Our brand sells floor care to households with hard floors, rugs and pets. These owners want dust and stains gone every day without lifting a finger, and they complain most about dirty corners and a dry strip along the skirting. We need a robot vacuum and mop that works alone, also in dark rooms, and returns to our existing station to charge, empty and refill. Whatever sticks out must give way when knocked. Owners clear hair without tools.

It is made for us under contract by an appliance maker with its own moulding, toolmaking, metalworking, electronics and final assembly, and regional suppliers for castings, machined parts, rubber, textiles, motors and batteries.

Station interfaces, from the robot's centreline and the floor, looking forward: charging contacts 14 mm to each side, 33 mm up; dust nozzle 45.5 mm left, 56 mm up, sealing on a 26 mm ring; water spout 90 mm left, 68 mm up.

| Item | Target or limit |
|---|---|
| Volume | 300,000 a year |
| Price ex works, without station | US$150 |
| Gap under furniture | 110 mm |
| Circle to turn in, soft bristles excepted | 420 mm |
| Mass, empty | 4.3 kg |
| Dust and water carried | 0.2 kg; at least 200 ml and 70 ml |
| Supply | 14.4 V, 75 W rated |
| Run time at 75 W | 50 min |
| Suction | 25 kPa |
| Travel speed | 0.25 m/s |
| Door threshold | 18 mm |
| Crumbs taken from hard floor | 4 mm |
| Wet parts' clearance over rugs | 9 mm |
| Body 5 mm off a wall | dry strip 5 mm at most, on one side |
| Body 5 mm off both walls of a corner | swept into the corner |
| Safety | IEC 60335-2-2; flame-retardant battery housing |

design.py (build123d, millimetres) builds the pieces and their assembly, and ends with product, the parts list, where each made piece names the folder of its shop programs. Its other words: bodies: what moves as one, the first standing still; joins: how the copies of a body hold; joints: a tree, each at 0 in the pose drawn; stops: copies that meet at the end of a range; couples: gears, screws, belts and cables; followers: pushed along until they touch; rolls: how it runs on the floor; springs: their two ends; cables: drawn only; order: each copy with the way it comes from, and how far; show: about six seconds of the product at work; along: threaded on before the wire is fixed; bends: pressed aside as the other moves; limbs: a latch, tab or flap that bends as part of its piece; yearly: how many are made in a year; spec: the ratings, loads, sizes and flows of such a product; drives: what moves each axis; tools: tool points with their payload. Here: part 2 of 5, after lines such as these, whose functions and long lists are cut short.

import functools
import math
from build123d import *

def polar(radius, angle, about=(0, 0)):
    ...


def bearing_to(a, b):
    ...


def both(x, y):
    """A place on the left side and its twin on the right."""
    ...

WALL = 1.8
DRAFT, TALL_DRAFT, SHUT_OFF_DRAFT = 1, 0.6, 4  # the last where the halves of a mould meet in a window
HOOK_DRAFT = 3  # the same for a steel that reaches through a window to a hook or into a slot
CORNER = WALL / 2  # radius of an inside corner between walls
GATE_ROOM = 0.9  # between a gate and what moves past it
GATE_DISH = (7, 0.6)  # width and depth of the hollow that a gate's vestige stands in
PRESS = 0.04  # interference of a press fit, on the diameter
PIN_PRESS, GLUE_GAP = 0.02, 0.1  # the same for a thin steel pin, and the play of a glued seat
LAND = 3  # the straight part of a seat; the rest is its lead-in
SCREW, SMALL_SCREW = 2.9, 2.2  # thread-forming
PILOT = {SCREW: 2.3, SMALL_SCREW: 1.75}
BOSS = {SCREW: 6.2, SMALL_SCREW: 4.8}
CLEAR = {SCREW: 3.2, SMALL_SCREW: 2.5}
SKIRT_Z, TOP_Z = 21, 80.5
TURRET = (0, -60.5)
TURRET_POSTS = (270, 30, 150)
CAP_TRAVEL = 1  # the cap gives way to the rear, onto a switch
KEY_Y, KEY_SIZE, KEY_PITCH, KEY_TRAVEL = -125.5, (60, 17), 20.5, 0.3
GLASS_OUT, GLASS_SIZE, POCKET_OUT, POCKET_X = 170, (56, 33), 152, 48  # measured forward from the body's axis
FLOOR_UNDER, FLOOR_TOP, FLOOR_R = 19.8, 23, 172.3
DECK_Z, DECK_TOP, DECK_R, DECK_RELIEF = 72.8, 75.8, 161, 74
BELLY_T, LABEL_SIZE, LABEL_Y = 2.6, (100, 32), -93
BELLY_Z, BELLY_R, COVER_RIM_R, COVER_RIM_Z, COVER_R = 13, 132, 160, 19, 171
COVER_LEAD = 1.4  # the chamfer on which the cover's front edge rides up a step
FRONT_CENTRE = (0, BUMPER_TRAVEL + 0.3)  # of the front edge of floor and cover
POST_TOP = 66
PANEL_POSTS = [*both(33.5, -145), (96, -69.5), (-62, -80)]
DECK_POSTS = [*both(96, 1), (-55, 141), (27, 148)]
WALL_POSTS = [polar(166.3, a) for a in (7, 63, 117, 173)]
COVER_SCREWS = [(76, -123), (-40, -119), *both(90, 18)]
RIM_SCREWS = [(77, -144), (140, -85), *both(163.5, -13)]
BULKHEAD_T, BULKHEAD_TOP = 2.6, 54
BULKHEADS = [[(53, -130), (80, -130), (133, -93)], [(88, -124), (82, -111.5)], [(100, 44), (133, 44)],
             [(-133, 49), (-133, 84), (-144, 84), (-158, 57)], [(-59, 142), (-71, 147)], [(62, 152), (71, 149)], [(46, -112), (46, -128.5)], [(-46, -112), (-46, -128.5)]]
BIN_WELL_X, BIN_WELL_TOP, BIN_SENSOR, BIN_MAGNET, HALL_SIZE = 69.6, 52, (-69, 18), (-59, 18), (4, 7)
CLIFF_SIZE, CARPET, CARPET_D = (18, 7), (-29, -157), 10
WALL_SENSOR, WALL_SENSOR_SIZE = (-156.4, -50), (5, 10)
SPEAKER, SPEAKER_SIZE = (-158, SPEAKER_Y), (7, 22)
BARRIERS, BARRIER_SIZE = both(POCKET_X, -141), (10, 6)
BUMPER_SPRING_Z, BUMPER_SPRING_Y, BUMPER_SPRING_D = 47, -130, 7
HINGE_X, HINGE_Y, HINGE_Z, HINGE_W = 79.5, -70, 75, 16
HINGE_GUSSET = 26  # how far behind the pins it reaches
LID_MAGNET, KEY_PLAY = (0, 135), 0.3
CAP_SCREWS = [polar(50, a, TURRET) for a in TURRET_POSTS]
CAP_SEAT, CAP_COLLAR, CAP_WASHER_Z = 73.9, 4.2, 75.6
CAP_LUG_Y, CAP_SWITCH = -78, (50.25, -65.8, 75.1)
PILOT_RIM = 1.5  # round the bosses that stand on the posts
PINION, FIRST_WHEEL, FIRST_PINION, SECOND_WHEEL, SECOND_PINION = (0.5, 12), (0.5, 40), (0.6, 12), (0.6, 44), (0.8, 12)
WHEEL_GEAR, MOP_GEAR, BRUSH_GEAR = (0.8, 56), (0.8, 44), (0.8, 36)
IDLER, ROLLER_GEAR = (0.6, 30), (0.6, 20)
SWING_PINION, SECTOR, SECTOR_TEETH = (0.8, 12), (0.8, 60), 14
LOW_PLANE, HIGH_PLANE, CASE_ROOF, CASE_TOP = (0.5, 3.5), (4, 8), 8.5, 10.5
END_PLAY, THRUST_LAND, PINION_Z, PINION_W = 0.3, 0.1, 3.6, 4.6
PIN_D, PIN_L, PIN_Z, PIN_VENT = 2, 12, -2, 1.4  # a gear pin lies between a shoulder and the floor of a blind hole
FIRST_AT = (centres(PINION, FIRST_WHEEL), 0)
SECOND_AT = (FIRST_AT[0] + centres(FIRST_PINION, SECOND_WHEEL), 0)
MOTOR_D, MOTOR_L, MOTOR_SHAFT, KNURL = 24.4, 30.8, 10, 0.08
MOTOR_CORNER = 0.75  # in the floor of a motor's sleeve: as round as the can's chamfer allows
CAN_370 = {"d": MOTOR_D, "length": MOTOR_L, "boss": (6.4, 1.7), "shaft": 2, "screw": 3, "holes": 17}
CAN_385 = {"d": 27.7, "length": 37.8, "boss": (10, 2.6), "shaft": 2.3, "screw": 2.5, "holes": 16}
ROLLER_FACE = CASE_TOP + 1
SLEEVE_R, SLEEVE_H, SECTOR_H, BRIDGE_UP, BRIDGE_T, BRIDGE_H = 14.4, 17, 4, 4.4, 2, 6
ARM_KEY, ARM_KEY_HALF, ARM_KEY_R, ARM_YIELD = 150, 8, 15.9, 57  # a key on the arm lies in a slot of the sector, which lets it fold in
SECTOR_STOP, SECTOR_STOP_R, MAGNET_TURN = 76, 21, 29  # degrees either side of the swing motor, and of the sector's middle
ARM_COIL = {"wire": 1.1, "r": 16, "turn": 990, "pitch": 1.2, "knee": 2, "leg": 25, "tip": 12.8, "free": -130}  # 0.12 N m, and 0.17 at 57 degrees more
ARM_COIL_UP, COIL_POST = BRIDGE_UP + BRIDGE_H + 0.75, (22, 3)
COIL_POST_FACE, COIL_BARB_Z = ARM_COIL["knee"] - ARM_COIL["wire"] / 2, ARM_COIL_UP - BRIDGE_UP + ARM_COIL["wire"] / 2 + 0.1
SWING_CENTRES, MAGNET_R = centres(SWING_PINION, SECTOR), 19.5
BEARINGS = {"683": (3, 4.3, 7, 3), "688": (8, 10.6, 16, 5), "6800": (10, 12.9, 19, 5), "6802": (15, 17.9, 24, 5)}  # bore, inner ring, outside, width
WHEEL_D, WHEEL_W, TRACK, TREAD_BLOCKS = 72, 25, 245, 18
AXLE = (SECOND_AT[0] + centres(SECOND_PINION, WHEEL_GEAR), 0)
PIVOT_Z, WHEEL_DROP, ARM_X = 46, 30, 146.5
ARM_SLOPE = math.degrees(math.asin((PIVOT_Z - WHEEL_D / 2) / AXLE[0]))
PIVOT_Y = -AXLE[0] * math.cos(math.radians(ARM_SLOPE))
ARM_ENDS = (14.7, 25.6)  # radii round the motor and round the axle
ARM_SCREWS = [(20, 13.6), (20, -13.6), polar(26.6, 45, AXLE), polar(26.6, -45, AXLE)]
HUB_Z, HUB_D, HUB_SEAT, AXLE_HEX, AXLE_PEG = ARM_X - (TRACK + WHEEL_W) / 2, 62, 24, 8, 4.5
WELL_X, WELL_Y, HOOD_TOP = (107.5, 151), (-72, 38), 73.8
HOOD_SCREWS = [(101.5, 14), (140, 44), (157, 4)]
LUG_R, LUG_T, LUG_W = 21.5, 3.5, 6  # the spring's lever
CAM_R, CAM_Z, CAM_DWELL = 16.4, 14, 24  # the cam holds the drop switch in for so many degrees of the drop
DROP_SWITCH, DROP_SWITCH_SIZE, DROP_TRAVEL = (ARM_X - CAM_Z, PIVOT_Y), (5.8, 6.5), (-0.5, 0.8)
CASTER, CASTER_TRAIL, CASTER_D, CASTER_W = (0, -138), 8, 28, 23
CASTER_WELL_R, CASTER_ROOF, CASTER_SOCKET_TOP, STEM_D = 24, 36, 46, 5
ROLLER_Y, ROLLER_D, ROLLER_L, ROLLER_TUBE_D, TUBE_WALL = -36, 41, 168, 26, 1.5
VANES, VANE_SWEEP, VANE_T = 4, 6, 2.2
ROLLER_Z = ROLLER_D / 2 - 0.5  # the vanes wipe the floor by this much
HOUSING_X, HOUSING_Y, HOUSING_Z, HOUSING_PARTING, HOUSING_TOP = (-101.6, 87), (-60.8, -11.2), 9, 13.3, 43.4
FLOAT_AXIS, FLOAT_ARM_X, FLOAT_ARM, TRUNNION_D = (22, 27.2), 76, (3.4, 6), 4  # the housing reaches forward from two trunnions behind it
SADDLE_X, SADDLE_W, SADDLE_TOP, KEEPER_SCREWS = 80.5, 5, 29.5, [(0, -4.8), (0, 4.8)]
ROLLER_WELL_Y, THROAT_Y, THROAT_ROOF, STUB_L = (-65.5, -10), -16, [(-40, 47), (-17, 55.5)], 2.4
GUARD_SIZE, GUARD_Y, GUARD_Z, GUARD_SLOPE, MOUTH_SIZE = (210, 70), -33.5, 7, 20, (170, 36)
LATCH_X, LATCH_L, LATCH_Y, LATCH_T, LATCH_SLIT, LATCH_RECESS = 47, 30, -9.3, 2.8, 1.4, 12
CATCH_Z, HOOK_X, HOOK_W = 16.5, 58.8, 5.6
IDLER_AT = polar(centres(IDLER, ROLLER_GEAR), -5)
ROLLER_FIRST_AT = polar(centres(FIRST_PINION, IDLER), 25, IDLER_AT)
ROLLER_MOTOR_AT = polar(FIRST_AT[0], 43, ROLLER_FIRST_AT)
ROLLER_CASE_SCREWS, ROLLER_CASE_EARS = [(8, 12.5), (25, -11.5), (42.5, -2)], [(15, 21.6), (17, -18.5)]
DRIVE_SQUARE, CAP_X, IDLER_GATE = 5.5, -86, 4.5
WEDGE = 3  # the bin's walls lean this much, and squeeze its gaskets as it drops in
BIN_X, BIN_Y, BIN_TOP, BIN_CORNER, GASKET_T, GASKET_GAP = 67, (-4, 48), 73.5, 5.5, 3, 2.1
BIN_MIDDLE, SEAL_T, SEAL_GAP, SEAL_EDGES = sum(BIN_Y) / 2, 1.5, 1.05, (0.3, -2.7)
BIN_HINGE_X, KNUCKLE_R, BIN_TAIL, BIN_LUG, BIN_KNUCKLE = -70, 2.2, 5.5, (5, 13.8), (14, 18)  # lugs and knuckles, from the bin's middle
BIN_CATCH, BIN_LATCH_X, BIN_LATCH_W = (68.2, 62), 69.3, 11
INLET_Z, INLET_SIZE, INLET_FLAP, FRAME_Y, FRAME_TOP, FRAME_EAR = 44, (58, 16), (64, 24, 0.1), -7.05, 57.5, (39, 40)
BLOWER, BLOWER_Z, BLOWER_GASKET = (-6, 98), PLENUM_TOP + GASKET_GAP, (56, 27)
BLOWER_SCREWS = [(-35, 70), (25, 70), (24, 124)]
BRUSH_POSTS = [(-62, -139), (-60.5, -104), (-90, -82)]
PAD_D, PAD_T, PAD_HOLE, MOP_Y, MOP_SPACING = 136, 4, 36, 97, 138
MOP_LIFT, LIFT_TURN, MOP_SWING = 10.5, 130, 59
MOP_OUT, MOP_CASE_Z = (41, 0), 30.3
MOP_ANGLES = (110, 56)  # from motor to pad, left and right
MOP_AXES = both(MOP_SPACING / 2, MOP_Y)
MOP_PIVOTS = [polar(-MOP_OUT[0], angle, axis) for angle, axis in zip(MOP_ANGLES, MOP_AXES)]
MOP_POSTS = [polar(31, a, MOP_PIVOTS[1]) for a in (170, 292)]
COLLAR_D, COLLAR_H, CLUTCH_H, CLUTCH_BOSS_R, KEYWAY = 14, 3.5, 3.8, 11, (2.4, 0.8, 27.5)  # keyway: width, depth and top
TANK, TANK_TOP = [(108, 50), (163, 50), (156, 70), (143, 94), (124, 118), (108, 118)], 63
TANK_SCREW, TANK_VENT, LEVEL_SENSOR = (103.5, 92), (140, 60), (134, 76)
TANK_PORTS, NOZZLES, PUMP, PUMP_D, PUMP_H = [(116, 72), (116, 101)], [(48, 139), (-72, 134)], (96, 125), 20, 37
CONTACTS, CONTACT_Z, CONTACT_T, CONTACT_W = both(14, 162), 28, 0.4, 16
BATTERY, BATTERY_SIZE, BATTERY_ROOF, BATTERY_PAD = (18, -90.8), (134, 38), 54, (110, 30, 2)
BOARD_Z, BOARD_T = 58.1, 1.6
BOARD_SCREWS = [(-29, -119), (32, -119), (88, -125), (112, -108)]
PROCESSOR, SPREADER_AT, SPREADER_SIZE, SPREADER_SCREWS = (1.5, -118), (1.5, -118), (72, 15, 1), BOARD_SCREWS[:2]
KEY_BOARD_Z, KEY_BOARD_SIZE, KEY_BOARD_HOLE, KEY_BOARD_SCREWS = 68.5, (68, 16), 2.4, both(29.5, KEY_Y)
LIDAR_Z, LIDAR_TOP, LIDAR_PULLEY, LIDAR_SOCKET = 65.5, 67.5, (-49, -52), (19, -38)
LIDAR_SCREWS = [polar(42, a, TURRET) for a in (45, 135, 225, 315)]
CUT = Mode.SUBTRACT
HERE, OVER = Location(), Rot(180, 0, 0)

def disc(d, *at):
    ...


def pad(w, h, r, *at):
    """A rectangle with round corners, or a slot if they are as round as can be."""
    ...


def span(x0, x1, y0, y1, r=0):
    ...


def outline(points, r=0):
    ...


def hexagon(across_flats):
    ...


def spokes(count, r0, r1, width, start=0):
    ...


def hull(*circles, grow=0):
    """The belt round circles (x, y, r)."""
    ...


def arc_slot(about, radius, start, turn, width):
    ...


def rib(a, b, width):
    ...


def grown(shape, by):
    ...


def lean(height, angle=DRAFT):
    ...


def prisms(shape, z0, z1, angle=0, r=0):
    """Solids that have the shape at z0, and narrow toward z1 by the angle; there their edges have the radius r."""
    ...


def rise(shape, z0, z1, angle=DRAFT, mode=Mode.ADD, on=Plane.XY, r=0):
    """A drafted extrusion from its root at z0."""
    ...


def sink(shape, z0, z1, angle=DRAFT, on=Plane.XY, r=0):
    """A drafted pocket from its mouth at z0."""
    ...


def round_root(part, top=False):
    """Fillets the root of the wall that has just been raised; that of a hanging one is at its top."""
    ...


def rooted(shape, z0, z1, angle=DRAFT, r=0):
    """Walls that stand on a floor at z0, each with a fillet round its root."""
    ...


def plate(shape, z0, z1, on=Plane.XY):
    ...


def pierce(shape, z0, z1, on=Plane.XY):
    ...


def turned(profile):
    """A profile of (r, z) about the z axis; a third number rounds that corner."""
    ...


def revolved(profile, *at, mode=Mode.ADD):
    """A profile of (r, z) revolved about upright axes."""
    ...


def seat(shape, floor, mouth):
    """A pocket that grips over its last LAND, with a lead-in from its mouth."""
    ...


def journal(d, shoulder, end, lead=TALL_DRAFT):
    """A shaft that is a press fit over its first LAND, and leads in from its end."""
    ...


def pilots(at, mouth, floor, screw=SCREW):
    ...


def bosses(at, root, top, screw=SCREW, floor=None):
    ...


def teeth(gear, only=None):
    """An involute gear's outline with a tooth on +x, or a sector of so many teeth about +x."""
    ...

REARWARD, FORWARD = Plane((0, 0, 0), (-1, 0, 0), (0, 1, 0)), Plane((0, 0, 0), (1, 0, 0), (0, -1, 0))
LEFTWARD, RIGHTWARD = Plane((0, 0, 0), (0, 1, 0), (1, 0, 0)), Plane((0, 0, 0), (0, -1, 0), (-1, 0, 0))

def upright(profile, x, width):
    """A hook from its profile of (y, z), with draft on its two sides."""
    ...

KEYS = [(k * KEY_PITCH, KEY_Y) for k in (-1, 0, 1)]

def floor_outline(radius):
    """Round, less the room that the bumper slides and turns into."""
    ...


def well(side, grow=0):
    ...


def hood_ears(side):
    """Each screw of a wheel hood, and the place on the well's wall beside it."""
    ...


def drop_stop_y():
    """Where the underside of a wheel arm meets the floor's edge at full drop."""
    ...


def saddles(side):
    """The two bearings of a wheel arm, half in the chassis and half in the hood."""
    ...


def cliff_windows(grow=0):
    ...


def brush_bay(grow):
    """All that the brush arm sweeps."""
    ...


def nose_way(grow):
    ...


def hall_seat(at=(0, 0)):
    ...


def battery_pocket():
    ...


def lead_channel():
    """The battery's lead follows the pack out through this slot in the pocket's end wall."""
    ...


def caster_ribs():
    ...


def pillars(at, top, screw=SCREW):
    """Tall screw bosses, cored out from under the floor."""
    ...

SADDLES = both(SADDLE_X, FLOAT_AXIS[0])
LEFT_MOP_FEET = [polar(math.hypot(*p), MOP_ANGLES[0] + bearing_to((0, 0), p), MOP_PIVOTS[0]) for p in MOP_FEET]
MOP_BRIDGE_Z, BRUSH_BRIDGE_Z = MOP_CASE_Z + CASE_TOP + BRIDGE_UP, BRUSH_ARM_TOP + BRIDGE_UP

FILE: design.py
def make_chassis():
    posts = PANEL_POSTS + DECK_POSTS + WALL_POSTS
    (bw, bd), spring_xs = BATTERY_SIZE, (POCKET_X, -POCKET_X)
    with BuildPart() as chassis:
        plate(floor_outline(FLOOR_R), SKIRT_Z, FLOOR_TOP)
        # bulkheads, and the sides of the bin well
        rooted(Sketch() + [rib(a, b, BULKHEAD_T) for line in BULKHEADS for a, b in zip(line, line[1:])], FLOOR_TOP, BULKHEAD_TOP, TALL_DRAFT)
        rooted(pad(2.8, 50, 2, (BIN_WELL_X, 17)) + pad(2.8, 19, 2, (-BIN_WELL_X, 1.5), (-BIN_WELL_X, 34)), FLOOR_TOP, BIN_WELL_TOP, TALL_DRAFT)
        # battery pocket, open below
        rooted(pad(bw + 6.2, bd + 6.2, 3.5, BATTERY), FLOOR_TOP, BATTERY_ROOF + WALL, TALL_DRAFT, r=CORNER + WALL)
        add(battery_pocket(), mode=CUT)
        add(lead_channel(), mode=CUT)
        plate(pad(6, 1.5, 1, *[(x, -78.5) for x in (-40, 18, 76)]), BATTERY_ROOF + WALL, BOARD_Z)
        # caster well and socket; webs tie it and two of the board's pillars to the battery pocket
        rise(pad(24, 6, 0, (0, -115)), FLOOR_TOP, CASTER_ROOF + 1, TALL_DRAFT)
        rise(pad(5.6, 7, 0, *[(x, y + 3.5) for x, y in SPREADER_SCREWS]), FLOOR_TOP, BULKHEAD_TOP - CORNER - 0.1, TALL_DRAFT)
        root = [(0, FLOOR_TOP - 1), (CASTER_WELL_R + 3, FLOOR_TOP - 1), (CASTER_WELL_R + 3, FLOOR_TOP), (CASTER_WELL_R + WALL, FLOOR_TOP, CORNER)]
        revolved([*root, (CASTER_WELL_R + 1.5, CASTER_ROOF + 0.8), (CASTER_WELL_R + 0.5, CASTER_ROOF + WALL),
                  (4.7, CASTER_ROOF + WALL), (4.5, CASTER_SOCKET_TOP), (0, CASTER_SOCKET_TOP)], CASTER)
        add(caster_ribs())
        sink(disc(2 * CASTER_WELL_R, CASTER), SKIRT_Z, CASTER_ROOF, r=CORNER)
        sink(disc(STEM_D + 0.4, CASTER), CASTER_ROOF, CASTER_SOCKET_TOP, TALL_DRAFT)
        # wheel wells
        for side in (1, -1):
            rise(well(side, WALL + 0.25), FLOOR_TOP, PIVOT_Z, TALL_DRAFT)
            round_root(chassis)
            for ear, root in hood_ears(side):
                rise(rib(ear, root, 5), FLOOR_TOP, PIVOT_Z, TALL_DRAFT)
            sink(well(side), PIVOT_Z, FLOOR_TOP, TALL_DRAFT, r=CORNER)
            pierce(span(side * (WELL_X[0] + 0.5), side * (WELL_X[1] - 0.5), drop_stop_y(), WELL_Y[1] - 0.5, 1.5), SKIRT_Z, FLOOR_TOP + CORNER)
            add(saddles(side), mode=CUT)
        # hollow posts: their screws go in from below
        rise(disc(10.2, *PANEL_POSTS), FLOOR_TOP, POST_TOP, TALL_DRAFT)
        rise(disc(10.2, *WALL_POSTS), FLOOR_TOP, POST_TOP + PILOT_RIM, TALL_DRAFT)
        rooted(disc(10.2, *DECK_POSTS), FLOOR_TOP, POST_TOP + PILOT_RIM, TALL_DRAFT)
        sink(disc(BOSS[SCREW] + 0.25, *DECK_POSTS, *WALL_POSTS), POST_TOP, POST_TOP + PILOT_RIM, -12)
        pierce(pad(12, 6, 0, *[(x, y + 3) for x, y in WALL_POSTS]), POST_TOP, POST_TOP + PILOT_RIM)  # the rear wall comes from behind
        sink(disc(7.2, *posts), SKIRT_Z, POST_TOP - 2, TALL_DRAFT)
        pierce(disc(CLEAR[SCREW], *posts), POST_TOP - 2, POST_TOP)
        pillars([p for x, y in HOOD_SCREWS for p in both(x, y)], PIVOT_Z)
        pillars(BOARD_SCREWS, BOARD_Z)
        pillars(BLOWER_SCREWS, BLOWER_Z)
        pillars(MOP_POSTS, MOP_BRIDGE_Z)
        pillars([TANK_SCREW], TANK_TOP)
        for at, screw, top in ((COVER_SCREWS, SCREW, 31), (RIM_SCREWS, SMALL_SCREW, 27.5)):
            rise(disc(BOSS[screw] + 0.3, *at), FLOOR_TOP, top)
            pilots(at, SKIRT_Z, top - 1.2, screw)
        bosses(CONTACTS, FLOOR_TOP, CONTACT_Z, SMALL_SCREW, floor=SKIRT_Z + 0.4)
        pierce(disc(1.6, *CONTACTS), SKIRT_Z, FLOOR_TOP)
        # shields behind the bumper's ends, spring seats, bin guides, tank fence
        rise(pad(2.4, 22, 1, *both(167.3, 2)), FLOOR_TOP, DECK_Z - 1, TALL_DRAFT)
        rise(pad(11.6, 8, 1, *[(x, BUMPER_SPRING_Y - 1.9) for x in spring_xs]), FLOOR_TOP, BUMPER_SPRING_Z + 4.5, TALL_DRAFT)
        sink(pad(7.6, 8, 0, *[(x, BUMPER_SPRING_Y - 3.95) for x in spring_xs]), BUMPER_SPRING_Z + 4.5, FLOOR_TOP, TALL_DRAFT)
        rise(pad(1.8, 5.6, 0, *[(x, BUMPER_SPRING_Y - 2.4) for x in spring_xs]), FLOOR_TOP, BUMPER_SPRING_Z - BUMPER_SPRING_D / 2, TALL_DRAFT)
        rise(pad(5, 1.6, 1, *both(BIN_X + 0.5, 2), *both(BIN_X + 0.5, 34)), FLOOR_TOP, FLOOR_TOP + 6)
        sink(disc(GATE_DISH[0], (0, BIN_MIDDLE)), FLOOR_TOP, FLOOR_TOP - GATE_DISH[1], 60)  # under the bin's gate
        plate(pad(7, 10, 2, BIN_SENSOR) - hall_seat(BIN_SENSOR), FLOOR_TOP, FLOOR_TOP + LAND)
        plate(pad(30, 1.5, 1, (125, TANK[0][1] + 0.1)) + pad(1.5, 14, 1, (TANK[0][0] + 0.1, 62)), FLOOR_TOP, FLOOR_TOP + 2)
        # sockets for sensors, speaker and pump
        standing = pad(*BARRIER_SIZE, 0.5, *BARRIERS) + pad(*WALL_SENSOR_SIZE, 0.5, WALL_SENSOR) + pad(*SPEAKER_SIZE, 0.5, SPEAKER) + disc(PUMP_D, PUMP)
        through = cliff_windows() + disc(CARPET_D, CARPET) + disc(4, *NOZZLES)
        rise(grown(standing, 1.5), FLOOR_TOP, FLOOR_TOP + 6)
        seat(grown(standing, GLUE_GAP / 2), FLOOR_TOP, FLOOR_TOP + 6)
        rise(grown(through, 1.4), FLOOR_TOP, FLOOR_TOP + 3)
        seat(grown(through, GLUE_GAP / 2), SKIRT_Z, FLOOR_TOP + 3)
        # mop drives: a pivot for each, pads for the left one, a way for each spindle
        revolved([(2.2, FLOOR_TOP), (4, FLOOR_TOP), (3.9, MOP_CASE_Z - WALL), (2.3, MOP_CASE_Z - WALL)], *MOP_PIVOTS)
        plate(disc(6, *LEFT_MOP_FEET), FLOOR_TOP, FLOOR_TOP + 0.4)
        pierce(disc(2 * CLUTCH_BOSS_R + 0.6, MOP_AXES[0]) + arc_slot(MOP_PIVOTS[1], MOP_OUT[0], MOP_ANGLES[1], MOP_SWING, 2 * CLUTCH_BOSS_R + 2.4), SKIRT_Z, FLOOR_TOP)
        # saddles for the roller housing's trunnions, and grooves for the inlet frame
        for x, y in SADDLES:
            rise(pad(SADDLE_W, 14.6, 2, (x, y)), SADDLE_TOP, FLOOR_TOP, -TALL_DRAFT)
            pierce(hull((y, FLOAT_AXIS[1] + 0.15, TRUNNION_D / 2 + 0.15), (y, 35, TRUNNION_D / 2 + 0.25)), x - 3, x + 3, LEFTWARD)
            pilots([(x + u, y + v) for u, v in KEEPER_SCREWS], SADDLE_TOP, FLOOR_TOP, SMALL_SCREW)
        rise(pad(5.6, 6, 1, *both(FRAME_EAR[0] - 0.4, FRAME_Y + WALL / 2)), FLOOR_TOP, FRAME_EAR[1], TALL_DRAFT)
        sink(pad(2 * FRAME_EAR[0] + 0.4, WALL + 0.1, 0, (0, FRAME_Y + WALL / 2)), FLOOR_TOP, FRAME_EAR[1], -TALL_DRAFT)
        # openings for the roller and the brush module, and the screws from below
        loops = pad(HOOK_W + 6.4, 16, 1, *both(HOOK_X, ROLLER_WELL_Y[1] - 1))
        pierce(span(HOUSING_X[0] - 0.6, 102.2, *ROLLER_WELL_Y, 1) + loops + brush_bay(2.7), SKIRT_Z, FLOOR_TOP)
        pierce(disc(CLEAR[SMALL_SCREW], *LEFT_MOP_FEET, *BRUSH_POSTS[1:]), SKIRT_Z, FLOOR_TOP + 0.4)
        pierce(disc(4.6, *LEFT_MOP_FEET), SKIRT_Z, SKIRT_Z + 0.4)
        # the floor is thicker wherever nothing lies against its underside
        free = (disc(2 * 148) - pad_recess(WALL + 0.6)) + (pad_recess(-0.4) & disc(2 * COVER_R))
        taken = disc(2 * (CASTER_WELL_R + 2.6), CASTER) + disc(11.4, *COVER_SCREWS) + disc(5.4, *LEFT_MOP_FEET, *BRUSH_POSTS[1:])
        underside = Sketch(chassis.faces().filter_by(Plane.XY).group_by(Axis.Z)[0])
        plate(Pos(0, 0, -SKIRT_Z) * underside & (free - taken), SKIRT_Z, FLOOR_UNDER)
    return chassis.part


def bin_outline(grow=0):
    return span(-BIN_X - grow, BIN_X + grow, BIN_Y[0] - grow, BIN_Y[1] + grow, BIN_CORNER + grow)


def make_deck():
    hinges = both(HINGE_X, HINGE_Y)
    with BuildPart() as deck:
        plate(disc(2 * DECK_R) - disc(72, TURRET) - bin_outline(0.6), DECK_Z, DECK_TOP)
        hoods = well(1, WALL + 0.5) + well(-1, WALL + 0.5)
        pierce(span(BIN_HINGE_X - BIN_TAIL - 0.6, -BIN_X, BIN_MIDDLE - BIN_KNUCKLE[1] - 0.6, BIN_MIDDLE + BIN_KNUCKLE[1] + 0.6), DECK_Z, DECK_TOP)  # for the bin's hinge
        pierce(pad(9, BIN_LATCH_W + 7.6, 1, (BIN_X, BIN_MIDDLE)), DECK_Z, DECK_TOP)  # and its latch
        pierce(pad(16, 2 * (SEAL_EDGES[0] + GATE_ROOM), 1, (0, BIN_Y[1])), DECK_Z, DECK_TOP)  # and the gate on its lid's edge
        pierce(hoods + disc(44, *MOP_PIVOTS) + disc(24, (-119, 53)) + pad(56, 12, 2, (73.5, ROLLER_Y + ROLLER_MOTOR_AT[1] + 3)) + pad(KEY_SIZE[0] - 8, 10, 2, (0, KEY_Y)), DECK_Z, DECK_RELIEF)  # over hoods, motors and keys
        bosses(DECK_POSTS, DECK_Z, POST_TOP, floor=DECK_RELIEF + 0.4)
        bosses(LIDAR_SCREWS, DECK_Z, LIDAR_TOP, SMALL_SCREW)
        bosses(KEY_BOARD_SCREWS, DECK_Z, KEY_BOARD_Z + BOARD_T, SMALL_SCREW, floor=DECK_TOP)
        # cups that the front panel's bosses stand in
        rise(disc(10.4, *PANEL_POSTS), DECK_Z, POST_TOP)
        sink(disc(7, *PANEL_POSTS), DECK_TOP, POST_TOP + 2)
        pierce(disc(CLEAR[SCREW], *PANEL_POSTS), POST_TOP, POST_TOP + 2)
        # sunk seats in which the turret cap's ears slide on collars, and the pocket of its switch
        (sx, sy, sz), (high, wide) = CAP_SWITCH, DROP_SWITCH_SIZE
        ears = Sketch() + [Location((TURRET[0], TURRET[1] + CAP_TRAVEL / 2, 0), a) * span(41.1, 55.9, -5.4, 5.4, 5) for a in TURRET_POSTS]
        ears += span(39.5, sx + wide / 2, CAP_LUG_Y - 3, sy - 9, 0.5)
        plate(grown(ears, 1.5), CAP_SEAT - 1.6, DECK_Z)
        rise(pad(wide + 3.2, 13.2, 1.5, (sx, sy - 5)), DECK_Z, sz - high / 2 - 1.6)
        rise(disc(BOSS[SMALL_SCREW] + 0.2, *CAP_SCREWS), CAP_SEAT - 1.6, 68)
        pierce(ears, CAP_SEAT, DECK_TOP)
        sink(pad(wide + GLUE_GAP, 10 + GLUE_GAP, 0, (sx, sy - 5)), sz - high / 2, DECK_TOP, -TALL_DRAFT)
        pierce(disc(2.6, (sx, sy - 2)), 68, sz)  # for its lead
        plate(disc(CAP_COLLAR, *CAP_SCREWS), CAP_SEAT, CAP_WASHER_Z)
        pilots(CAP_SCREWS, CAP_WASHER_Z, 68, SMALL_SCREW)
        # hinge slots and their saddles
        plate(pad(HINGE_W + 9, 7, 1, *hinges), HINGE_Z - 3.2, DECK_Z)
        pierce(pad(HINGE_W + 0.6, 21.4, 0.5, *[(x, y + 4.8) for x, y in hinges]), HINGE_Z - 3.2, DECK_TOP)
        for x, y in hinges:
            pierce(span(x - 2, x + 2, y + 10, y + HINGE_GUSSET, 0.5), DECK_Z, DECK_TOP)
            pierce(pad(3.2, 8, 2, (y, HINGE_Z + 2.4)), x - HINGE_W / 2 - 2.8, x + HINGE_W / 2 + 2.8, LEFTWARD)
        pierce(disc(4.4, *KEYS), DECK_Z, DECK_TOP)
        rise(disc(4, PUMP), DECK_Z, FLOOR_TOP + PUMP_H + 0.3)  # keeps the pump in its socket
        rise(pad(8, 2, 0.5, *both(25, FRAME_Y + WALL / 2 - 0.2)), DECK_Z, FRAME_TOP + 0.2, TALL_DRAFT)  # and the inlet frame in its grooves
        rise(disc(9.5, LID_MAGNET), DECK_Z, DECK_Z - 1.5)
        pierce(disc(6 + GLUE_GAP, LID_MAGNET), DECK_TOP - 3, DECK_TOP)
    return deck.part


def pad_recess(grow=0):
    """The room that the pads turn, lift and swing in, open to the rear."""
    reach = PAD_D / 2 + 3 + grow
    swung = [(*polar(MOP_OUT[0], MOP_ANGLES[1] + turn, MOP_PIVOTS[1]), reach) for turn in (0, MOP_SWING)]
    return disc(2 * reach, MOP_AXES[0]) + hull(*swung) + span(-200, 200, 84 - grow, 200)


def cover_room(wall=WALL, angle=DRAFT):
    """The bottom cover's hollow, which leaves a wall round the pads, the caster and the screws."""
    room = [(0, BELLY_Z + BELLY_T), (BELLY_R, BELLY_Z + BELLY_T), (COVER_RIM_R - 5, SKIRT_Z), (0, SKIRT_Z)]
    walls = pad_recess(wall) + disc(2 * (CASTER_WELL_R + wall), CASTER) + disc(6.4 + 2 * wall, *COVER_SCREWS)
    return turned(room).cut(*prisms(walls, SKIRT_Z + 1, BELLY_Z, -angle))


def make_bottom_cover():
    skin = [(0, BELLY_Z), (BELLY_R, BELLY_Z), (COVER_RIM_R, COVER_RIM_Z), (COVER_R + 5, COVER_RIM_Z), (COVER_R + 5, SKIRT_Z), (0, SKIRT_Z)]
    wheels = Sketch() + [span(side * WELL_X[0], side * WELL_X[1], drop_stop_y() - 1, WELL_Y[1] - 2, 2) for side in (1, -1)]
    guard = pad(GUARD_SIZE[0] + 1.4, GUARD_SIZE[1] + 3.4, 9, (0, GUARD_Y - 0.3))
    lead = [(COVER_R - COVER_LEAD, COVER_RIM_Z), (COVER_R, COVER_RIM_Z), (COVER_R, COVER_RIM_Z + COVER_LEAD)]
    with BuildPart() as cover:
        revolved(skin)
        rise(floor_outline(COVER_R), SKIRT_Z, BELLY_Z, mode=Mode.INTERSECT)
        add(Pos(*FRONT_CENTRE) * turned(lead).split(FORWARD), mode=CUT)
        add(cover_room(), mode=CUT)
        sink(pad_recess() + disc(2 * CASTER_WELL_R, CASTER), SKIRT_Z, BELLY_Z, -DRAFT)
        sink(disc(6.6, *COVER_SCREWS), BELLY_Z, SKIRT_Z - WALL)
        pierce(pad(BATTERY_SIZE[0] + 1, BATTERY_SIZE[1] - 8, 1, BATTERY), BELLY_Z + WALL, SKIRT_Z)  # the battery's bed
        pierce(pad(*LABEL_SIZE, 4, (0, LABEL_Y)), BELLY_Z, BELLY_Z + 0.3)  # the recess for the rating label
        pierce(wheels + guard + cliff_windows(0.4) + disc(CARPET_D + 1, CARPET) + nose_way(2), BELLY_Z, SKIRT_Z)
        pierce(brush_bay(2.7) - disc(2 * 150), BELLY_Z, SKIRT_Z)
        pierce(disc(CLEAR[SCREW], *COVER_SCREWS) + disc(CLEAR[SMALL_SCREW], *RIM_SCREWS), BELLY_Z, SKIRT_Z)
    return cover.part


# ======== Gears and gear cases
def make_pinion(can):
    with BuildPart() as pinion:
        plate(teeth(PINION), 0, PINION_W)
        pierce(disc(can["shaft"]), 0, PINION_W)  # H7; the shaft's knurl cuts into it
    return pinion.part


def make_first_gear():
    with BuildPart() as gear:
        plate(teeth(FIRST_PINION), END_PLAY, HIGH_PLANE[0] + 1)
        plate(teeth(FIRST_WHEEL), HIGH_PLANE[0] + 1, CASE_ROOF - END_PLAY - THRUST_LAND)
        plate(disc(5), HIGH_PLANE[1], CASE_ROOF - END_PLAY)
        pierce(disc(PIN_D + 0.1), 0, CASE_ROOF)
    return gear.part


def make_second_gear():
    with BuildPart() as gear:
        plate(disc(5), END_PLAY, LOW_PLANE[0])
        plate(teeth(SECOND_WHEEL), END_PLAY + THRUST_LAND, LOW_PLANE[1])
        plate(teeth(SECOND_PINION), LOW_PLANE[1], CASE_ROOF - END_PLAY)
        pierce(disc(PIN_D + 0.1), 0, CASE_ROOF)
    return gear.part


def output_wheel(gear, hub_d):
    """A toothed rim on a thin web."""
    inside = disc(gear[0] * (gear[1] - 3.1) - 4) - disc(hub_d)
    plate(teeth(gear), *HIGH_PLANE)
    pierce(inside, HIGH_PLANE[0], HIGH_PLANE[0] + 1)
    pierce(inside, HIGH_PLANE[1] - 1, HIGH_PLANE[1])


def motor_screws(can, at=(0, 0), toward=0):
    return [polar(can["holes"] / 2, toward + turn, at) for turn in (90, -90)]


def motor_seat(z0, z1, at=(0, 0), toward=0, can=CAN_370):
    pierce(disc(can["boss"][0] + 0.2, at) + disc(can["screw"] + 0.3, *motor_screws(can, at, toward)), z0, z1)


def gear_case(circles, screws, pins):
    """The deep half: roof, wall and screw bosses. The gear pins are pressed into its roof."""
    rise(hull(*circles), 0, CASE_TOP)
    rise(disc(BOSS[SMALL_SCREW] + 0.6, *screws), 0, CASE_ROOF + 1)
    sink(hull(*circles, grow=-WALL), 0, CASE_ROOF, r=CORNER)
    rise(disc(BOSS[SMALL_SCREW] + 0.1, *screws), CASE_ROOF + 0.5, 0)
    pilots(screws, 0, CASE_ROOF - 1, SMALL_SCREW)
    pierce(disc(PIN_D - PIN_PRESS, *pins), CASE_ROOF, PIN_Z + PIN_L)
    pierce(disc(PIN_VENT, *pins), CASE_ROOF, CASE_TOP)


def gear_cover(circles, screws, pins):
    """The flat half, located on the gear pins."""
    plate(hull(*circles) + disc(BOSS[SMALL_SCREW] + 0.6, *screws), -WALL, 0)
    rise(disc(5, *pins), -WALL, PIN_Z - 1.3)
    pierce(disc(CLEAR[SMALL_SCREW], *screws), -WALL, 0)
    pierce(disc(PIN_D + 0.06, *pins), PIN_Z - 0.15, 0)


def bearing_boss(size, at):
    """A seat on the roof that takes its bearing from inside."""
    _, ring, outside, width = BEARINGS[size]
    rise(disc(outside + 3.8, at), CASE_TOP, CASE_ROOF + width + 1.5)
    seat(disc(outside - PRESS, at), CASE_ROOF + width, CASE_ROOF - CORNER)
    pierce(disc(ring + 1.6, at), CASE_ROOF, CASE_ROOF + width + 1.5)


def wedge(r0, r1, start, end):
    """A piece of a ring, between two angles."""
    return (disc(2 * r1) - disc(2 * r0)) & outline([(0, 0), *[polar(2 * r1, start + (end - start) * k / 2) for k in range(3)]])


def arm_key(root, top, sector_angle):
    """It lies against the end of the sector's slot; angles are the arm's own."""
    middle = sector_angle + ARM_KEY
    rise(wedge(SLEEVE_R - 1, ARM_KEY_R, middle - ARM_KEY_HALF, middle + ARM_KEY_HALF), top + SECTOR_H - 0.4, root, -TALL_DRAFT)


def swing_sleeve(top, coil_angle):
    """The tube round a motor that is the upper journal of a swinging arm, with a notch for the tip of the arm's spring."""
    wire, knee = ARM_COIL["wire"], ARM_COIL["knee"]
    rise(disc(2 * SLEEVE_R), top, top + SLEEVE_H, TALL_DRAFT)
    sink(disc(MOTOR_D + 0.7), top + SLEEVE_H, top, TALL_DRAFT, r=MOTOR_CORNER)
    notch = Rot(0, 0, coil_angle - ARM_COIL["turn"]) * span(11, 16, -knee - wire / 2 - 0.3, -knee + wire / 2 + 0.02)
    pierce(notch, top + ARM_COIL_UP + coil_rise(ARM_COIL) - wire / 2 - 0.2, top + SLEEVE_H)


def coil_rise(coil):
    return coil["pitch"] * coil["turn"] / 360


def make_coil(coil):
    wire, r, knee, half = coil["wire"], coil["r"], coil["knee"], coil["wire"] / 2 + 0.02
    ends = [(HERE, (r + knee, 0), 180, coil["leg"], knee)]
    if "tip" in coil:
        ends.append((Location((0, 0, coil_rise(coil)), -coil["turn"]), (r - knee, 0), 0, coil["tip"], -knee))
    with BuildPart() as spring:
        plate(disc(2 * (r + half)) - disc(2 * (r - half)), -half, coil_rise(coil) + half)
        for at, centre, start, x, y in ends:
            with BuildLine(mode=Mode.PRIVATE) as path:
                bend = CenterArc(centre, knee, start - 15, -75)
                Line(bend @ 1, (x, y))
            add(at * Solid.sweep((Plane(bend @ 0, z_dir=bend % 0) * disc(wire)).face(), path.wire()))
    return spring.part


def make_sector():
    with BuildPart() as sector:
        plate(teeth(SECTOR, SECTOR_TEETH), 0, 3.2)
        rise(disc(2 * ARM_KEY_R + 4), 0, SECTOR_H)
        slot = wedge(SLEEVE_R - 1, ARM_KEY_R + 0.3, ARM_KEY - ARM_KEY_HALF - ARM_YIELD - 0.2, ARM_KEY + ARM_KEY_HALF + 0.2)
        sink(disc(2 * SLEEVE_R + 0.3) + slot, 0, SECTOR_H, TALL_DRAFT)
        pierce(disc(4 + GLUE_GAP, *[polar(MAGNET_R, way * MAGNET_TURN) for way in (1, -1)]), 1.2, SECTOR_H)
    return sector.part


def motor_flat(d):
    return disc(d) - span(d / 2 - 0.5, d, -d, d)


def make_swing_pinion():
    with BuildPart() as pinion:
        plate(teeth(SWING_PINION), 0.2, 3)
        pierce(motor_flat(3 - PRESS), 0, 3)  # D shaft of the N20 gearmotor
    return pinion.part


def swing_motor_screws(at, angle):
    return [polar(4.5, angle + turn, at) for turn in (90, -90)]  # N20: two M1.6 holes 9 apart


def coil_window(pivot, coil_angle):
    """A bridge is open under the hook for its spring's leg."""
    out, side = COIL_POST
    return prisms(Location((*pivot, 0), coil_angle) * pad(side + 0.1, 1, 0, (out, COIL_POST_FACE + 0.5)), COIL_BARB_Z, 0, -HOOK_DRAFT)


def swing_bridge(pivot, posts, motor_angle, coil_angle, screw):
    """The upper bearing of a swinging arm; it carries the swing motor, the sensor, the sector's two stops and the hook that the spring's leg snaps under."""
    motor, sensor = polar(SWING_CENTRES, motor_angle, pivot), polar(MAGNET_R + 0.5, motor_angle, pivot)
    window = Location((*sensor, 0), motor_angle) * hall_seat()
    stops = [polar(SECTOR_STOP_R, motor_angle + way * SECTOR_STOP, pivot) for way in (1, -1)]
    (out, side), along, y = COIL_POST, Location((*pivot, 0), coil_angle), COIL_POST_FACE
    post = point(along, out, y - side / 2, 0)[:2]
    barb = [(y, COIL_BARB_Z), (y + 0.7, COIL_BARB_Z), (y + 0.7, COIL_BARB_Z + 0.5), (y - 0.6, COIL_BARB_Z + 2.2)]
    with BuildPart() as bridge:
        plate(hull((*pivot, 16.6), (*motor, 9), *[(*p, 2.5) for p in stops], *[(*p, 4) for p in (*posts, post)]), 0, BRIDGE_T)
        rise(disc(32.8, pivot), BRIDGE_T, BRIDGE_H)
        add(along * upright([(y, BRIDGE_T), *barb, (y - side + 0.2, COIL_BARB_Z + 2.2), (y - side - 0.2, BRIDGE_T)], out, side))
        add(coil_window(pivot, coil_angle), mode=CUT)
        rise(disc(3, *stops), 0, 0.6 - BRIDGE_UP)
        sink(disc(2 * SLEEVE_R + 0.25, pivot), 0, BRIDGE_H, TALL_DRAFT)
        pierce(disc(4.1, motor) + disc(1.8, *swing_motor_screws(motor, motor_angle)) + disc(CLEAR[screw], *posts) + window, 0, BRIDGE_T)
    return bridge.part


# ======== Drive wheels: x runs from the pivot to the axle, z inboard
ARM_CIRCLES = [(0, 0, ARM_ENDS[0]), (*AXLE, ARM_ENDS[1])]


def make_wheel_arm(side):
    up = -side * (90 + ARM_SLOPE)
    sleeve_end = ARM_X - WELL_X[0] + 3.5
    with BuildPart() as arm:
        gear_case(ARM_CIRCLES, ARM_SCREWS, [FIRST_AT, SECOND_AT])
        bearing_boss("6800", AXLE)
        rise(disc(2 * SLEEVE_R), CASE_TOP, sleeve_end, TALL_DRAFT)  # holds the motor, and is the inner journal
        rise(pad(1.6, 32.4, 1), CASE_TOP - 0.5, ARM_X - WELL_X[0] - 0.3, TALL_DRAFT)  # ribs that stop it endwise
        plate(pad(1.6, 32.4, 1) - disc(27), 0, CASE_TOP - 0.5)
        lobe = [polar(r, up - side * turn) for r, turn in ((20, -ARM_SLOPE), (20, CAM_DWELL - 10), (CAM_R, CAM_DWELL), (14, CAM_DWELL + 14))]
        rise((disc(2 * CAM_R) & outline([(0, 0), *lobe])) - disc(27), 0, CAM_Z + 4, TALL_DRAFT)
        sink(disc(MOTOR_D + 1), sleeve_end, CASE_TOP, TALL_DRAFT, r=MOTOR_CORNER)
        motor_seat(CASE_ROOF, CASE_TOP)
        rise(Rot(0, 0, up) * span(ARM_ENDS[0] - 1.2, LUG_R + 3.5, -LUG_W / 2, LUG_W / 2, 1.5), 0, LUG_T)
        sink(disc(2.6, polar(LUG_R, up)), 0, LUG_T)  # the spring's eye
    return arm.part


def make_wheel_cover():
    out = ARM_X - WELL_X[1]
    with BuildPart() as cover:
        gear_cover(ARM_CIRCLES, ARM_SCREWS, [FIRST_AT, SECOND_AT])
        revolved([(0, -WALL), (6.5, -WALL), (6.4, out + 0.3), (5, out + 0.3), (4.95, out - WALL), (0, out - WALL)])  # outer journal
        sink(disc(6.6), out - WALL, -WALL)
        rise(disc(4.7, AXLE), 0, AXLE_PEG)  # the axle's outer bearing
        sink(disc(2, AXLE), AXLE_PEG, 0)
    return cover.part


def make_wheel_gear():
    shoulder = CASE_ROOF + 7
    with BuildPart() as gear:
        output_wheel(WHEEL_GEAR, 12)
        plate(disc(8.5), GATE_ROOM, HIGH_PLANE[0])  # the gate is on this end
        plate(disc(12), HIGH_PLANE[1], CASE_ROOF)
        journal(10, CASE_ROOF, shoulder)
        rise(hexagon(AXLE_HEX), shoulder, HUB_SEAT, TALL_DRAFT)
        sink(disc(5), GATE_ROOM, AXLE_PEG + END_PLAY, TALL_DRAFT)  # its floor takes the thrust, on the cover's peg
        sink(disc(3.5), AXLE_PEG + END_PLAY, shoulder - 1.5, TALL_DRAFT)
        pilots([(0, 0)], HUB_SEAT, shoulder - 1.5)
    return gear.part


def hub_keys(grow=0):
    return spokes(6, HUB_D / 2 - 1, HUB_D / 2 + 0.9 + grow, 2.4 + 2 * grow)


def make_wheel_hub():
    face = HUB_Z + WHEEL_W - 0.5
    with BuildPart() as hub:
        rise(disc(HUB_D) + hub_keys(), face, HUB_Z, TALL_DRAFT)
        sink(disc(HUB_D - 4), HUB_Z, face - 2, TALL_DRAFT)
        rise(disc(13), face - 2, CASE_ROOF + 7.5)
        rise(spokes(6, 6, HUB_D / 2 - 1.5, 1.6), face - 2, HUB_SEAT - 4)
        sink(hexagon(AXLE_HEX + 0.1), CASE_ROOF + 7, HUB_SEAT, TALL_DRAFT)
        sink(disc(8.4), face, HUB_SEAT + 2)
        pierce(disc(CLEAR[SCREW]), HUB_SEAT, HUB_SEAT + 2)
    return hub.part


def make_tyre():
    middle, base = HUB_Z + WHEEL_W / 2, WHEEL_D / 2 - 2
    with BuildPart() as tyre:
        for way in (1, -1):
            blocks = (spokes(TREAD_BLOCKS, base - 1, WHEEL_D / 2 + 1, 8, 90 * (1 + way) / TREAD_BLOCKS) & disc(WHEEL_D)) + disc(2 * base)
            rise(blocks, middle, middle + way * WHEEL_W / 2, 1.5)
        sink(disc(HUB_D - 1.4) + hub_keys(0.1), HUB_Z + WHEEL_W, HUB_Z, TALL_DRAFT)  # stretched over the hub
    return tyre.part


def hood_slots(side):
    """One for the switch's lead, and two for the spring's hook, which sits on the tooth between them."""
    hook = pad(2.4, 6, 0, *[(side * (ARM_X - LUG_T / 2) + dx, WELL_Y[1] + 1) for dx in (-2.6, 2.6)])
    return prisms(pad(6, 2.9, 0, (side * WELL_X[0], DROP_SWITCH[1] + 2)), HOOD_TOP, 66, HOOK_DRAFT) + prisms(hook, HOOD_TOP, PIVOT_Z + LUG_R - 1, HOOK_DRAFT)

def make_wheel_hood(side):
    """Upper half of a wheel well"""
    roof, spring_x = HOOD_TOP - WALL, side * (ARM_X - LUG_T / 2)
    with BuildPart() as hood:
        rise(well(side, WALL), PIVOT_Z, HOOD_TOP, TALL_DRAFT, r=CORNER + WALL)
        for ear, root in hood_ears(side):
            plate(rib(ear, root, 7.2) - disc(CLEAR[SCREW], ear), PIVOT_Z, PIVOT_Z + 2)
        sink(well(side), PIVOT_Z, roof, TALL_DRAFT, r=CORNER)
        add(saddles(side), mode=CUT)
        rise(span(side * (ARM_X - 9.5), side * (ARM_X - 7.1), WELL_Y[0] - 0.5, WELL_Y[1] + 0.5), roof, 64)  # the beam that carries the stop
        rise(span(spring_x - 1.6, spring_x + 1.6, WELL_Y[1] + 0.5, WELL_Y[1] + 3.6), PIVOT_Z, DECK_Z - 0.5, TALL_DRAFT)  # backs the spring's tooth
        rise(pad(1.8, 14, 0.5, (side * (ARM_X - 8.3), 0)), 64, WHEEL_D / 2 + ARM_ENDS[1] - lean(7.5))  # the arm's upper stop
        pierce(pad(WHEEL_W + 2, 32, 3, (side * TRACK / 2, 0)), roof, HOOD_TOP)
        pierce(pad(DROP_SWITCH_SIZE[0] + GLUE_GAP, DROP_SWITCH_SIZE[1] + GLUE_GAP, 0.3, (side * DROP_SWITCH[0], DROP_SWITCH[1])), roof, HOOD_TOP)
        pierce(span(spring_x - 4.3, spring_x + 4.3, PIVOT_Y - 2, WELL_Y[1] - 0.25, 1), roof - CORNER, HOOD_TOP)  # the spring goes in here
        add(hood_slots(side), mode=CUT)
    return hood.part


# ======== Caster: about the swivel, with the roller toward -y
CASTER_AXLE_Z, FORK_TOP, FORK_BOSS_TOP = CASTER_D / 2, 25, CASTER_ROOF - 1.2
FORK_RAMP = Plane((0, 8.6, 5), z_dir=(0, *polar(1, 150)))  # its leading side rides up a threshold


def make_caster_fork():
    def bowl(inset):
        with BuildSketch(Plane.XZ) as section:
            with BuildLine():
                r = 20 - inset
                Polyline((r - 0.3, 17), (r, FORK_TOP), (0, FORK_TOP), (0, 5 + inset), (8, 5 + inset))
                RadiusArc((8, 5 + inset), (r - 0.3, 17), -(12.1 - inset))
            make_face()
        return (Pos(0, -3, 0) * Solid.revolve(section.sketch.face(), 360, Axis.Z)).split(FORK_RAMP.offset(inset))

    def arch(grow):
        half, r = CASTER_W / 2 + 0.4 + grow, CASTER_D / 2 + 0.8 + grow
        side = hull((-CASTER_TRAIL, CASTER_AXLE_Z, r), (-CASTER_TRAIL, -20, r + 0.8))
        return LEFTWARD * prisms(side, -20, 20)[0] & prisms(span(-half, half, -40, 20), CASTER_AXLE_Z - 12, 40, TALL_DRAFT)[0]

    with BuildPart() as fork:
        add(bowl(0))
        add(bowl(WALL).cut(arch(WALL)), mode=CUT)
        add(arch(WALL) & prisms(disc(39.9, (0, -3)), FORK_TOP, 40)[0])
        rise(disc(9), FORK_TOP - 0.5, FORK_BOSS_TOP)
        add(arch(0), mode=CUT)
        sink(span(-11.7, 11.7, -30, -12), CASTER_AXLE_Z - 4, 21.5)
        pierce(disc(STEM_D - 2 * PRESS), FORK_BOSS_TOP - 5.8, FORK_BOSS_TOP)
        pierce(disc(3 - 1.5 * PRESS, (-CASTER_TRAIL, CASTER_AXLE_Z)), -25, 25, LEFTWARD)
    return fork.part


def make_caster_roller():
    r, half = CASTER_D / 2, CASTER_W / 2
    with BuildPart() as roller:
        with BuildSketch(Plane.XZ):
            with BuildLine():
                ThreePointArc((r - 2.6, -half), (r, 0), (r - 2.6, half))
                Polyline((r - 2.6, half), (0, half), (0, -half), (r - 2.6, -half))
            make_face()
        revolve()
        for way in (1, -1):
            sink(spokes(24, r - 0.8, r + 1, 1, 7.5 * (way > 0)), way * 8, way * 0.7)  # tread grooves
            sink(disc(2 * r - 8.4) - disc(6.4), way * half, way * 1.2, r=CORNER)
            sink(disc(3.4), way * half, 0, TALL_DRAFT)
    return roller.part


STEM_GROOVE, CLIP_GROOVE = CASTER_SOCKET_TOP + 0.2, (4, 0.75)
STEM = [(0, FORK_BOSS_TOP - 5.7), (2.2, FORK_BOSS_TOP - 5.7), (STEM_D / 2, FORK_BOSS_TOP - 5.3), (STEM_D / 2, FORK_BOSS_TOP), (4, FORK_BOSS_TOP), (4, CASTER_ROOF),
        (STEM_D / 2, CASTER_ROOF), (STEM_D / 2, STEM_GROOVE + 2), (2.1, STEM_GROOVE + 2.5), (0, STEM_GROOVE + 2.5)]


def make_caster_stem():
    with BuildPart() as stem:
        revolved(STEM)
        pierce(disc(6) - disc(CLIP_GROOVE[0]), STEM_GROOVE, STEM_GROOVE + CLIP_GROOVE[1])  # DIN 6799 groove
    return stem.part


# ======== Roller. It turns the same way as the wheels. Its housing floats, and rides on the scraper by its own weight
def housing_outline(grow=0):
    return span(HOUSING_X[0] - grow, HOUSING_X[1] + grow, HOUSING_Y[0] - grow, HOUSING_Y[1] + grow)


def tunnel(grow=0):
    """The roller's chamber seen from its end: (y, z)."""
    half = (HOUSING_Y[1] - HOUSING_Y[0]) / 2 + grow
    top, r = HOUSING_TOP + grow, 22 + grow
    waist = half - lean(top - HOUSING_PARTING, WEDGE)
    with BuildSketch() as sketch:
        foot = half + lean(HOUSING_PARTING - HOUSING_Z, WEDGE)
        add(outline([(ROLLER_Y - foot, HOUSING_Z), (ROLLER_Y + foot, HOUSING_Z), (ROLLER_Y + waist, top), (ROLLER_Y - waist, top)]))
        fillet(sketch.vertices().group_by(Axis.Y)[-1], r)
    return sketch.sketch


def inlet_window():
    return pad(*INLET_SIZE, 5, (0, INLET_Z))


def gearbox_opening():
    return disc(20, (ROLLER_Y, ROLLER_Z)) + pad(20, 12, 0, (ROLLER_Y, ROLLER_Z - 6))


CASE_EARS_YZ = [(ROLLER_Y + y, ROLLER_Z + x) for x, y in ROLLER_CASE_EARS]
FLOAT_ARM_Z, FLOAT_HEEL_Y = FLOAT_AXIS[1] - FLOAT_ARM[1] / 2, HOUSING_Y[1] + 0.3


def float_angle(y, z, to):
    """How far the housing turns until its point (y, z) is at the height `to`."""
    reach = math.dist((y, z), FLOAT_AXIS)
    return math.degrees(math.asin((FLOAT_AXIS[1] - z) / reach) - math.asin((FLOAT_AXIS[1] - to) / reach))


# It sinks 2.2 mm until its arms lie on the floor's edge, and rises 4.3 mm until the guard's rim meets the floor's underside
FLOAT_RANGE = [-float_angle(ROLLER_WELL_Y[1], FLOOR_TOP, FLOAT_ARM_Z), float_angle(GUARD_Y - GUARD_SIZE[1] / 2, BELLY_Z, FLOOR_UNDER)]


def float_arm_plan(side, front=ROLLER_Y):
    return prisms(span(side * (FLOAT_ARM_X - FLOAT_ARM[0] / 2 - 0.15), side * (FLOAT_ARM_X + FLOAT_ARM[0] / 2 + 0.15), front, 40), HOUSING_PARTING, HOUSING_TOP, TALL_DRAFT)[0]


def stub(grow=0):
    """The spigot round the inlet that takes a cuff of the bellows."""
    return pad(INLET_SIZE[0] + 2 * (WALL + grow), INLET_SIZE[1] + 2 * (WALL + grow), 5 + WALL + grow, (0, INLET_Z))


def make_roller_housing():
    def chamber(grow, z0, r=0):
        ends = prisms(span(HOUSING_X[0] - grow, HOUSING_X[1] + grow, -80, 0), z0, 60, TALL_DRAFT)[0]
        throat = prisms(span(-36.5 - grow, 36.5 + grow, ROLLER_Y - 8 - grow, THROAT_Y + grow + lean(INLET_Z - z0, WEDGE)), z0, 60, WEDGE)[0]
        roof = Plane((0, *THROAT_ROOF[0]), z_dir=(0, *polar(1, bearing_to(*THROAT_ROOF) + 90))).offset(grow)
        hollows = [(LEFTWARD * prisms(tunnel(grow), -110, 110)[0] & ends).solid(), throat.split(roof, Keep.BOTTOM)]
        corners = [[e for e in hollow.edges() if e.center().Z > z0 + 1 and abs(e.center().X) > 1] for hollow in hollows]
        corners[1] += hollows[1].edges().filter_by(Axis.X).filter_by(lambda e: e.center().Z > z0 + 1)
        return [hollow.fillet(r, edges) for hollow, edges in zip(hollows, corners)] if r else hollows

    (y, z), (thick, deep) = FLOAT_AXIS, FLOAT_ARM
    arm = outline([(-20, HOUSING_PARTING), (FLOAT_HEEL_Y, HOUSING_PARTING), (FLOAT_HEEL_Y + lean(FLOAT_ARM_Z - HOUSING_PARTING, HOOK_DRAFT), FLOAT_ARM_Z), (y, FLOAT_ARM_Z), (y, z + deep / 2), (-20, z + 9)]) + disc(deep, FLOAT_AXIS)
    hooks, behind = both(HOOK_X, HOUSING_Y[1]), LATCH_Y + LATCH_T + 0.3 - HOUSING_Y[1]
    with BuildPart() as housing:
        add(chamber(0, HOUSING_PARTING))
        rise(housing_outline(), HOUSING_PARTING, HOUSING_Z)
        for side, on in ((1, LEFTWARD), (-1, RIGHTWARD)):
            add(LEFTWARD * prisms(arm, -100, 100)[0] & float_arm_plan(side))
            plate(disc(TRUNNION_D, (side * y, z)), FLOAT_ARM_X, SADDLE_X + SADDLE_W / 2, on)
        rise(pad(14, 2.4, 0.5, *both(LATCH_X, HOUSING_Y[0])), HOUSING_PARTING, CATCH_Z)  # ledges for the guard's front hooks
        for x, root in hooks:  # loops for its latches
            rise(span(x - HOOK_W / 2 - 2.3, x + HOOK_W / 2 + 2.3, root - 1, root + behind + 2, 0.5), HOUSING_PARTING, CATCH_Z)
            sink(span(x - HOOK_W / 2 - 0.5, x + HOOK_W / 2 + 0.5, root + 0.2, root + behind), HOUSING_PARTING, CATCH_Z, -DRAFT)
        for ear_y, ear_z in CASE_EARS_YZ:
            rise(span(HOUSING_X[1] - 8, HOUSING_X[1] + 0.1, ear_y - 2.4, ear_y + 2.4), HOUSING_PARTING, ear_z + 2.6, TALL_DRAFT)
        rise(stub(), THROAT_Y - 1, THROAT_Y + STUB_L, TALL_DRAFT, on=REARWARD)
        add(chamber(-WALL, HOUSING_Z, CORNER), mode=CUT)
        sink(inlet_window(), THROAT_Y - 3.5, 0, -TALL_DRAFT, REARWARD)
        pierce(gearbox_opening(), 80, 90, LEFTWARD)
        sink(disc(PILOT[SMALL_SCREW], *CASE_EARS_YZ), HOUSING_X[1], HOUSING_X[1] - 6.5, TALL_DRAFT, LEFTWARD)
    return housing.part


def make_pivot_keeper():
    with BuildPart() as keeper:
        plate(pad(SADDLE_W, 15, 2) - disc(CLEAR[SMALL_SCREW], *KEEPER_SCREWS), 0, WALL)
    return keeper.part


BELLOWS_Y = (THROAT_Y + 0.6, FRAME_Y)


def make_bellows():
    """One deep fold between two cuffs, of 40 Shore A so that the housing's weight bends it; z runs to the rear"""
    (front, rear), middle = BELLOWS_Y, sum(BELLOWS_Y) / 2

    def skin(cuff, crest, foot, top):
        rings = [(cuff, front), (cuff, middle - foot), (crest, middle - top), (crest, middle + top), (cuff, middle + foot), (cuff, rear)]
        return Solid.make_loft([(Pos(0, 0, z) * stub(grow)).wire() for grow, z in rings], ruled=True)

    with BuildPart() as bellows:
        add(skin(0.8, 5.3, 1.8, 1.15))
        add(skin(-0.2, 4.5, 1.1, 0.45), mode=CUT)  # the cuffs are stretched over their spigots
    return bellows.part


def make_inlet_frame():
    """It stands in the chassis between the bellows and the bin, whose lean its rear face follows; z runs to the rear"""
    half, face = INLET_SIZE[0] / 2 + 5.5, Plane(Location(REARWARD).inverse() * on_bin_wall(0, INLET_Z, False, GASKET_GAP))
    with BuildPart() as frame:
        rise(span(-half, half, 2 * INLET_Z - FRAME_TOP, FRAME_TOP, 3), FRAME_Y, 0)
        split(bisect_by=face)
        plate(span(-FRAME_EAR[0], FRAME_EAR[0], FLOOR_TOP, FRAME_EAR[1], 1), FRAME_Y, FRAME_Y + WALL)
        rise(stub(), FRAME_Y, FRAME_Y - STUB_L + 0.3, TALL_DRAFT)
        sink(inlet_window(), FRAME_Y - STUB_L, 0, -TALL_DRAFT)
    return frame.part


ROLLER_CIRCLES = [(0, 0, 10.4), (*IDLER_AT, 12), (*ROLLER_FIRST_AT, 13), (*ROLLER_MOTOR_AT, 14)]
ROLLER_MOTOR_TURN = bearing_to(ROLLER_MOTOR_AT, ROLLER_FIRST_AT)


def make_roller_case():
    """x runs up from the roller to the motor, z inboard."""
    with BuildPart() as case:
        for x, y in ROLLER_CASE_EARS:
            rise(hull((x, y, 3.8), (x + 2, y * 0.55, 4.2)), 0, CASE_TOP)
        gear_case(ROLLER_CIRCLES, ROLLER_CASE_SCREWS, [IDLER_AT, ROLLER_FIRST_AT])
        sink(disc(4.9, *ROLLER_CASE_EARS), 0, CASE_ROOF)
        pierce(disc(CLEAR[SMALL_SCREW], *ROLLER_CASE_EARS), CASE_ROOF, CASE_TOP)
        bearing_boss("688", (0, 0))
        rise(disc(22, ROLLER_MOTOR_AT), CASE_TOP, ROLLER_FACE)
        motor_seat(CASE_ROOF, ROLLER_FACE, ROLLER_MOTOR_AT, ROLLER_MOTOR_TURN, CAN_385)
    return case.part


def make_roller_cover():
    with BuildPart() as cover:
        gear_cover(ROLLER_CIRCLES, ROLLER_CASE_SCREWS, [IDLER_AT, ROLLER_FIRST_AT])
        plate(disc(3.8), 0, 3)  # the roller gear's outer bearing
        pierce(disc(2 * IDLER_GATE + 2.4, IDLER_AT) - disc(2 * IDLER_GATE - 2.4, IDLER_AT), END_PLAY - GATE_ROOM, 0)  # the idler's gate runs over this groove
    return cover.part


def make_idler():
    with BuildPart() as gear:
        plate(teeth(IDLER), END_PLAY, LOW_PLANE[1] + 0.5)
        pierce(disc(13) - disc(3.9), LOW_PLANE[0] + 1.7, LOW_PLANE[1] + 0.5)
        rise(disc(3.9), LOW_PLANE[1] + 0.5, CASE_ROOF - END_PLAY)
        pierce(disc(PIN_D + 0.1), 0, CASE_ROOF)
    return gear.part


def make_roller_gear():
    with BuildPart() as gear:
        plate(teeth(ROLLER_GEAR), END_PLAY, LOW_PLANE[1] + 0.8)
        rise(disc(9.8), LOW_PLANE[1] + 0.8, CASE_ROOF)
        journal(8, CASE_ROOF, CASE_ROOF + 7)
        rise(pad(DRIVE_SQUARE, DRIVE_SQUARE, 0.8), CASE_ROOF + 7, CASE_ROOF + 12, TALL_DRAFT)
        sink(disc(4), END_PLAY, CASE_ROOF + 5.5, TALL_DRAFT)
        sink(disc(2.4), CASE_ROOF + 12, CASE_ROOF + 7)
    return gear.part


def make_roller_tube():
    with BuildPart() as tube:
        plate(disc(ROLLER_TUBE_D) - disc(ROLLER_TUBE_D - 2 * TUBE_WALL), -ROLLER_L / 2, ROLLER_L / 2, LEFTWARD)
    return tube.part


def make_roller_vanes():
    """A rubber sleeve whose vanes meet in a V, and so gather the dirt toward the middle."""
    half, t = ROLLER_L / 2 - 0.5, VANE_T / 2
    chevron = outline([(-half, -VANE_SWEEP - t), (0, VANE_SWEEP - t), (half, -VANE_SWEEP - t), (half, t - VANE_SWEEP), (0, VANE_SWEEP + t), (-half, t - VANE_SWEEP)])
    with BuildPart() as vanes:
        add([Rot(360 * k / VANES, 0, 0) * prisms(chevron, ROLLER_TUBE_D / 2 - 2, ROLLER_D / 2 + 0.1, 3)[0] for k in range(VANES)])
        rise(disc(ROLLER_D), -half - 1, half + 1, 0, Mode.INTERSECT, LEFTWARD)
        plate(disc(ROLLER_TUBE_D + 3), -ROLLER_L / 2, ROLLER_L / 2, LEFTWARD)
        pierce(disc(ROLLER_TUBE_D), -ROLLER_L / 2, ROLLER_L / 2, LEFTWARD)
    return vanes.part


def make_drive_plug():
    """z runs into the tube from its end"""
    bore = ROLLER_TUBE_D - 2 * TUBE_WALL
    with BuildPart() as plug:
        rise(disc(bore - GLUE_GAP), 2.4, 10.5)
        sink(disc(bore - 3.6) - pad(9.4, 9.4, 2), 10.5, 4.4)
        sink(pad(DRIVE_SQUARE + 0.2, DRIVE_SQUARE + 0.2, 0.8), 2.4, 9, DRAFT)
    return plug.part
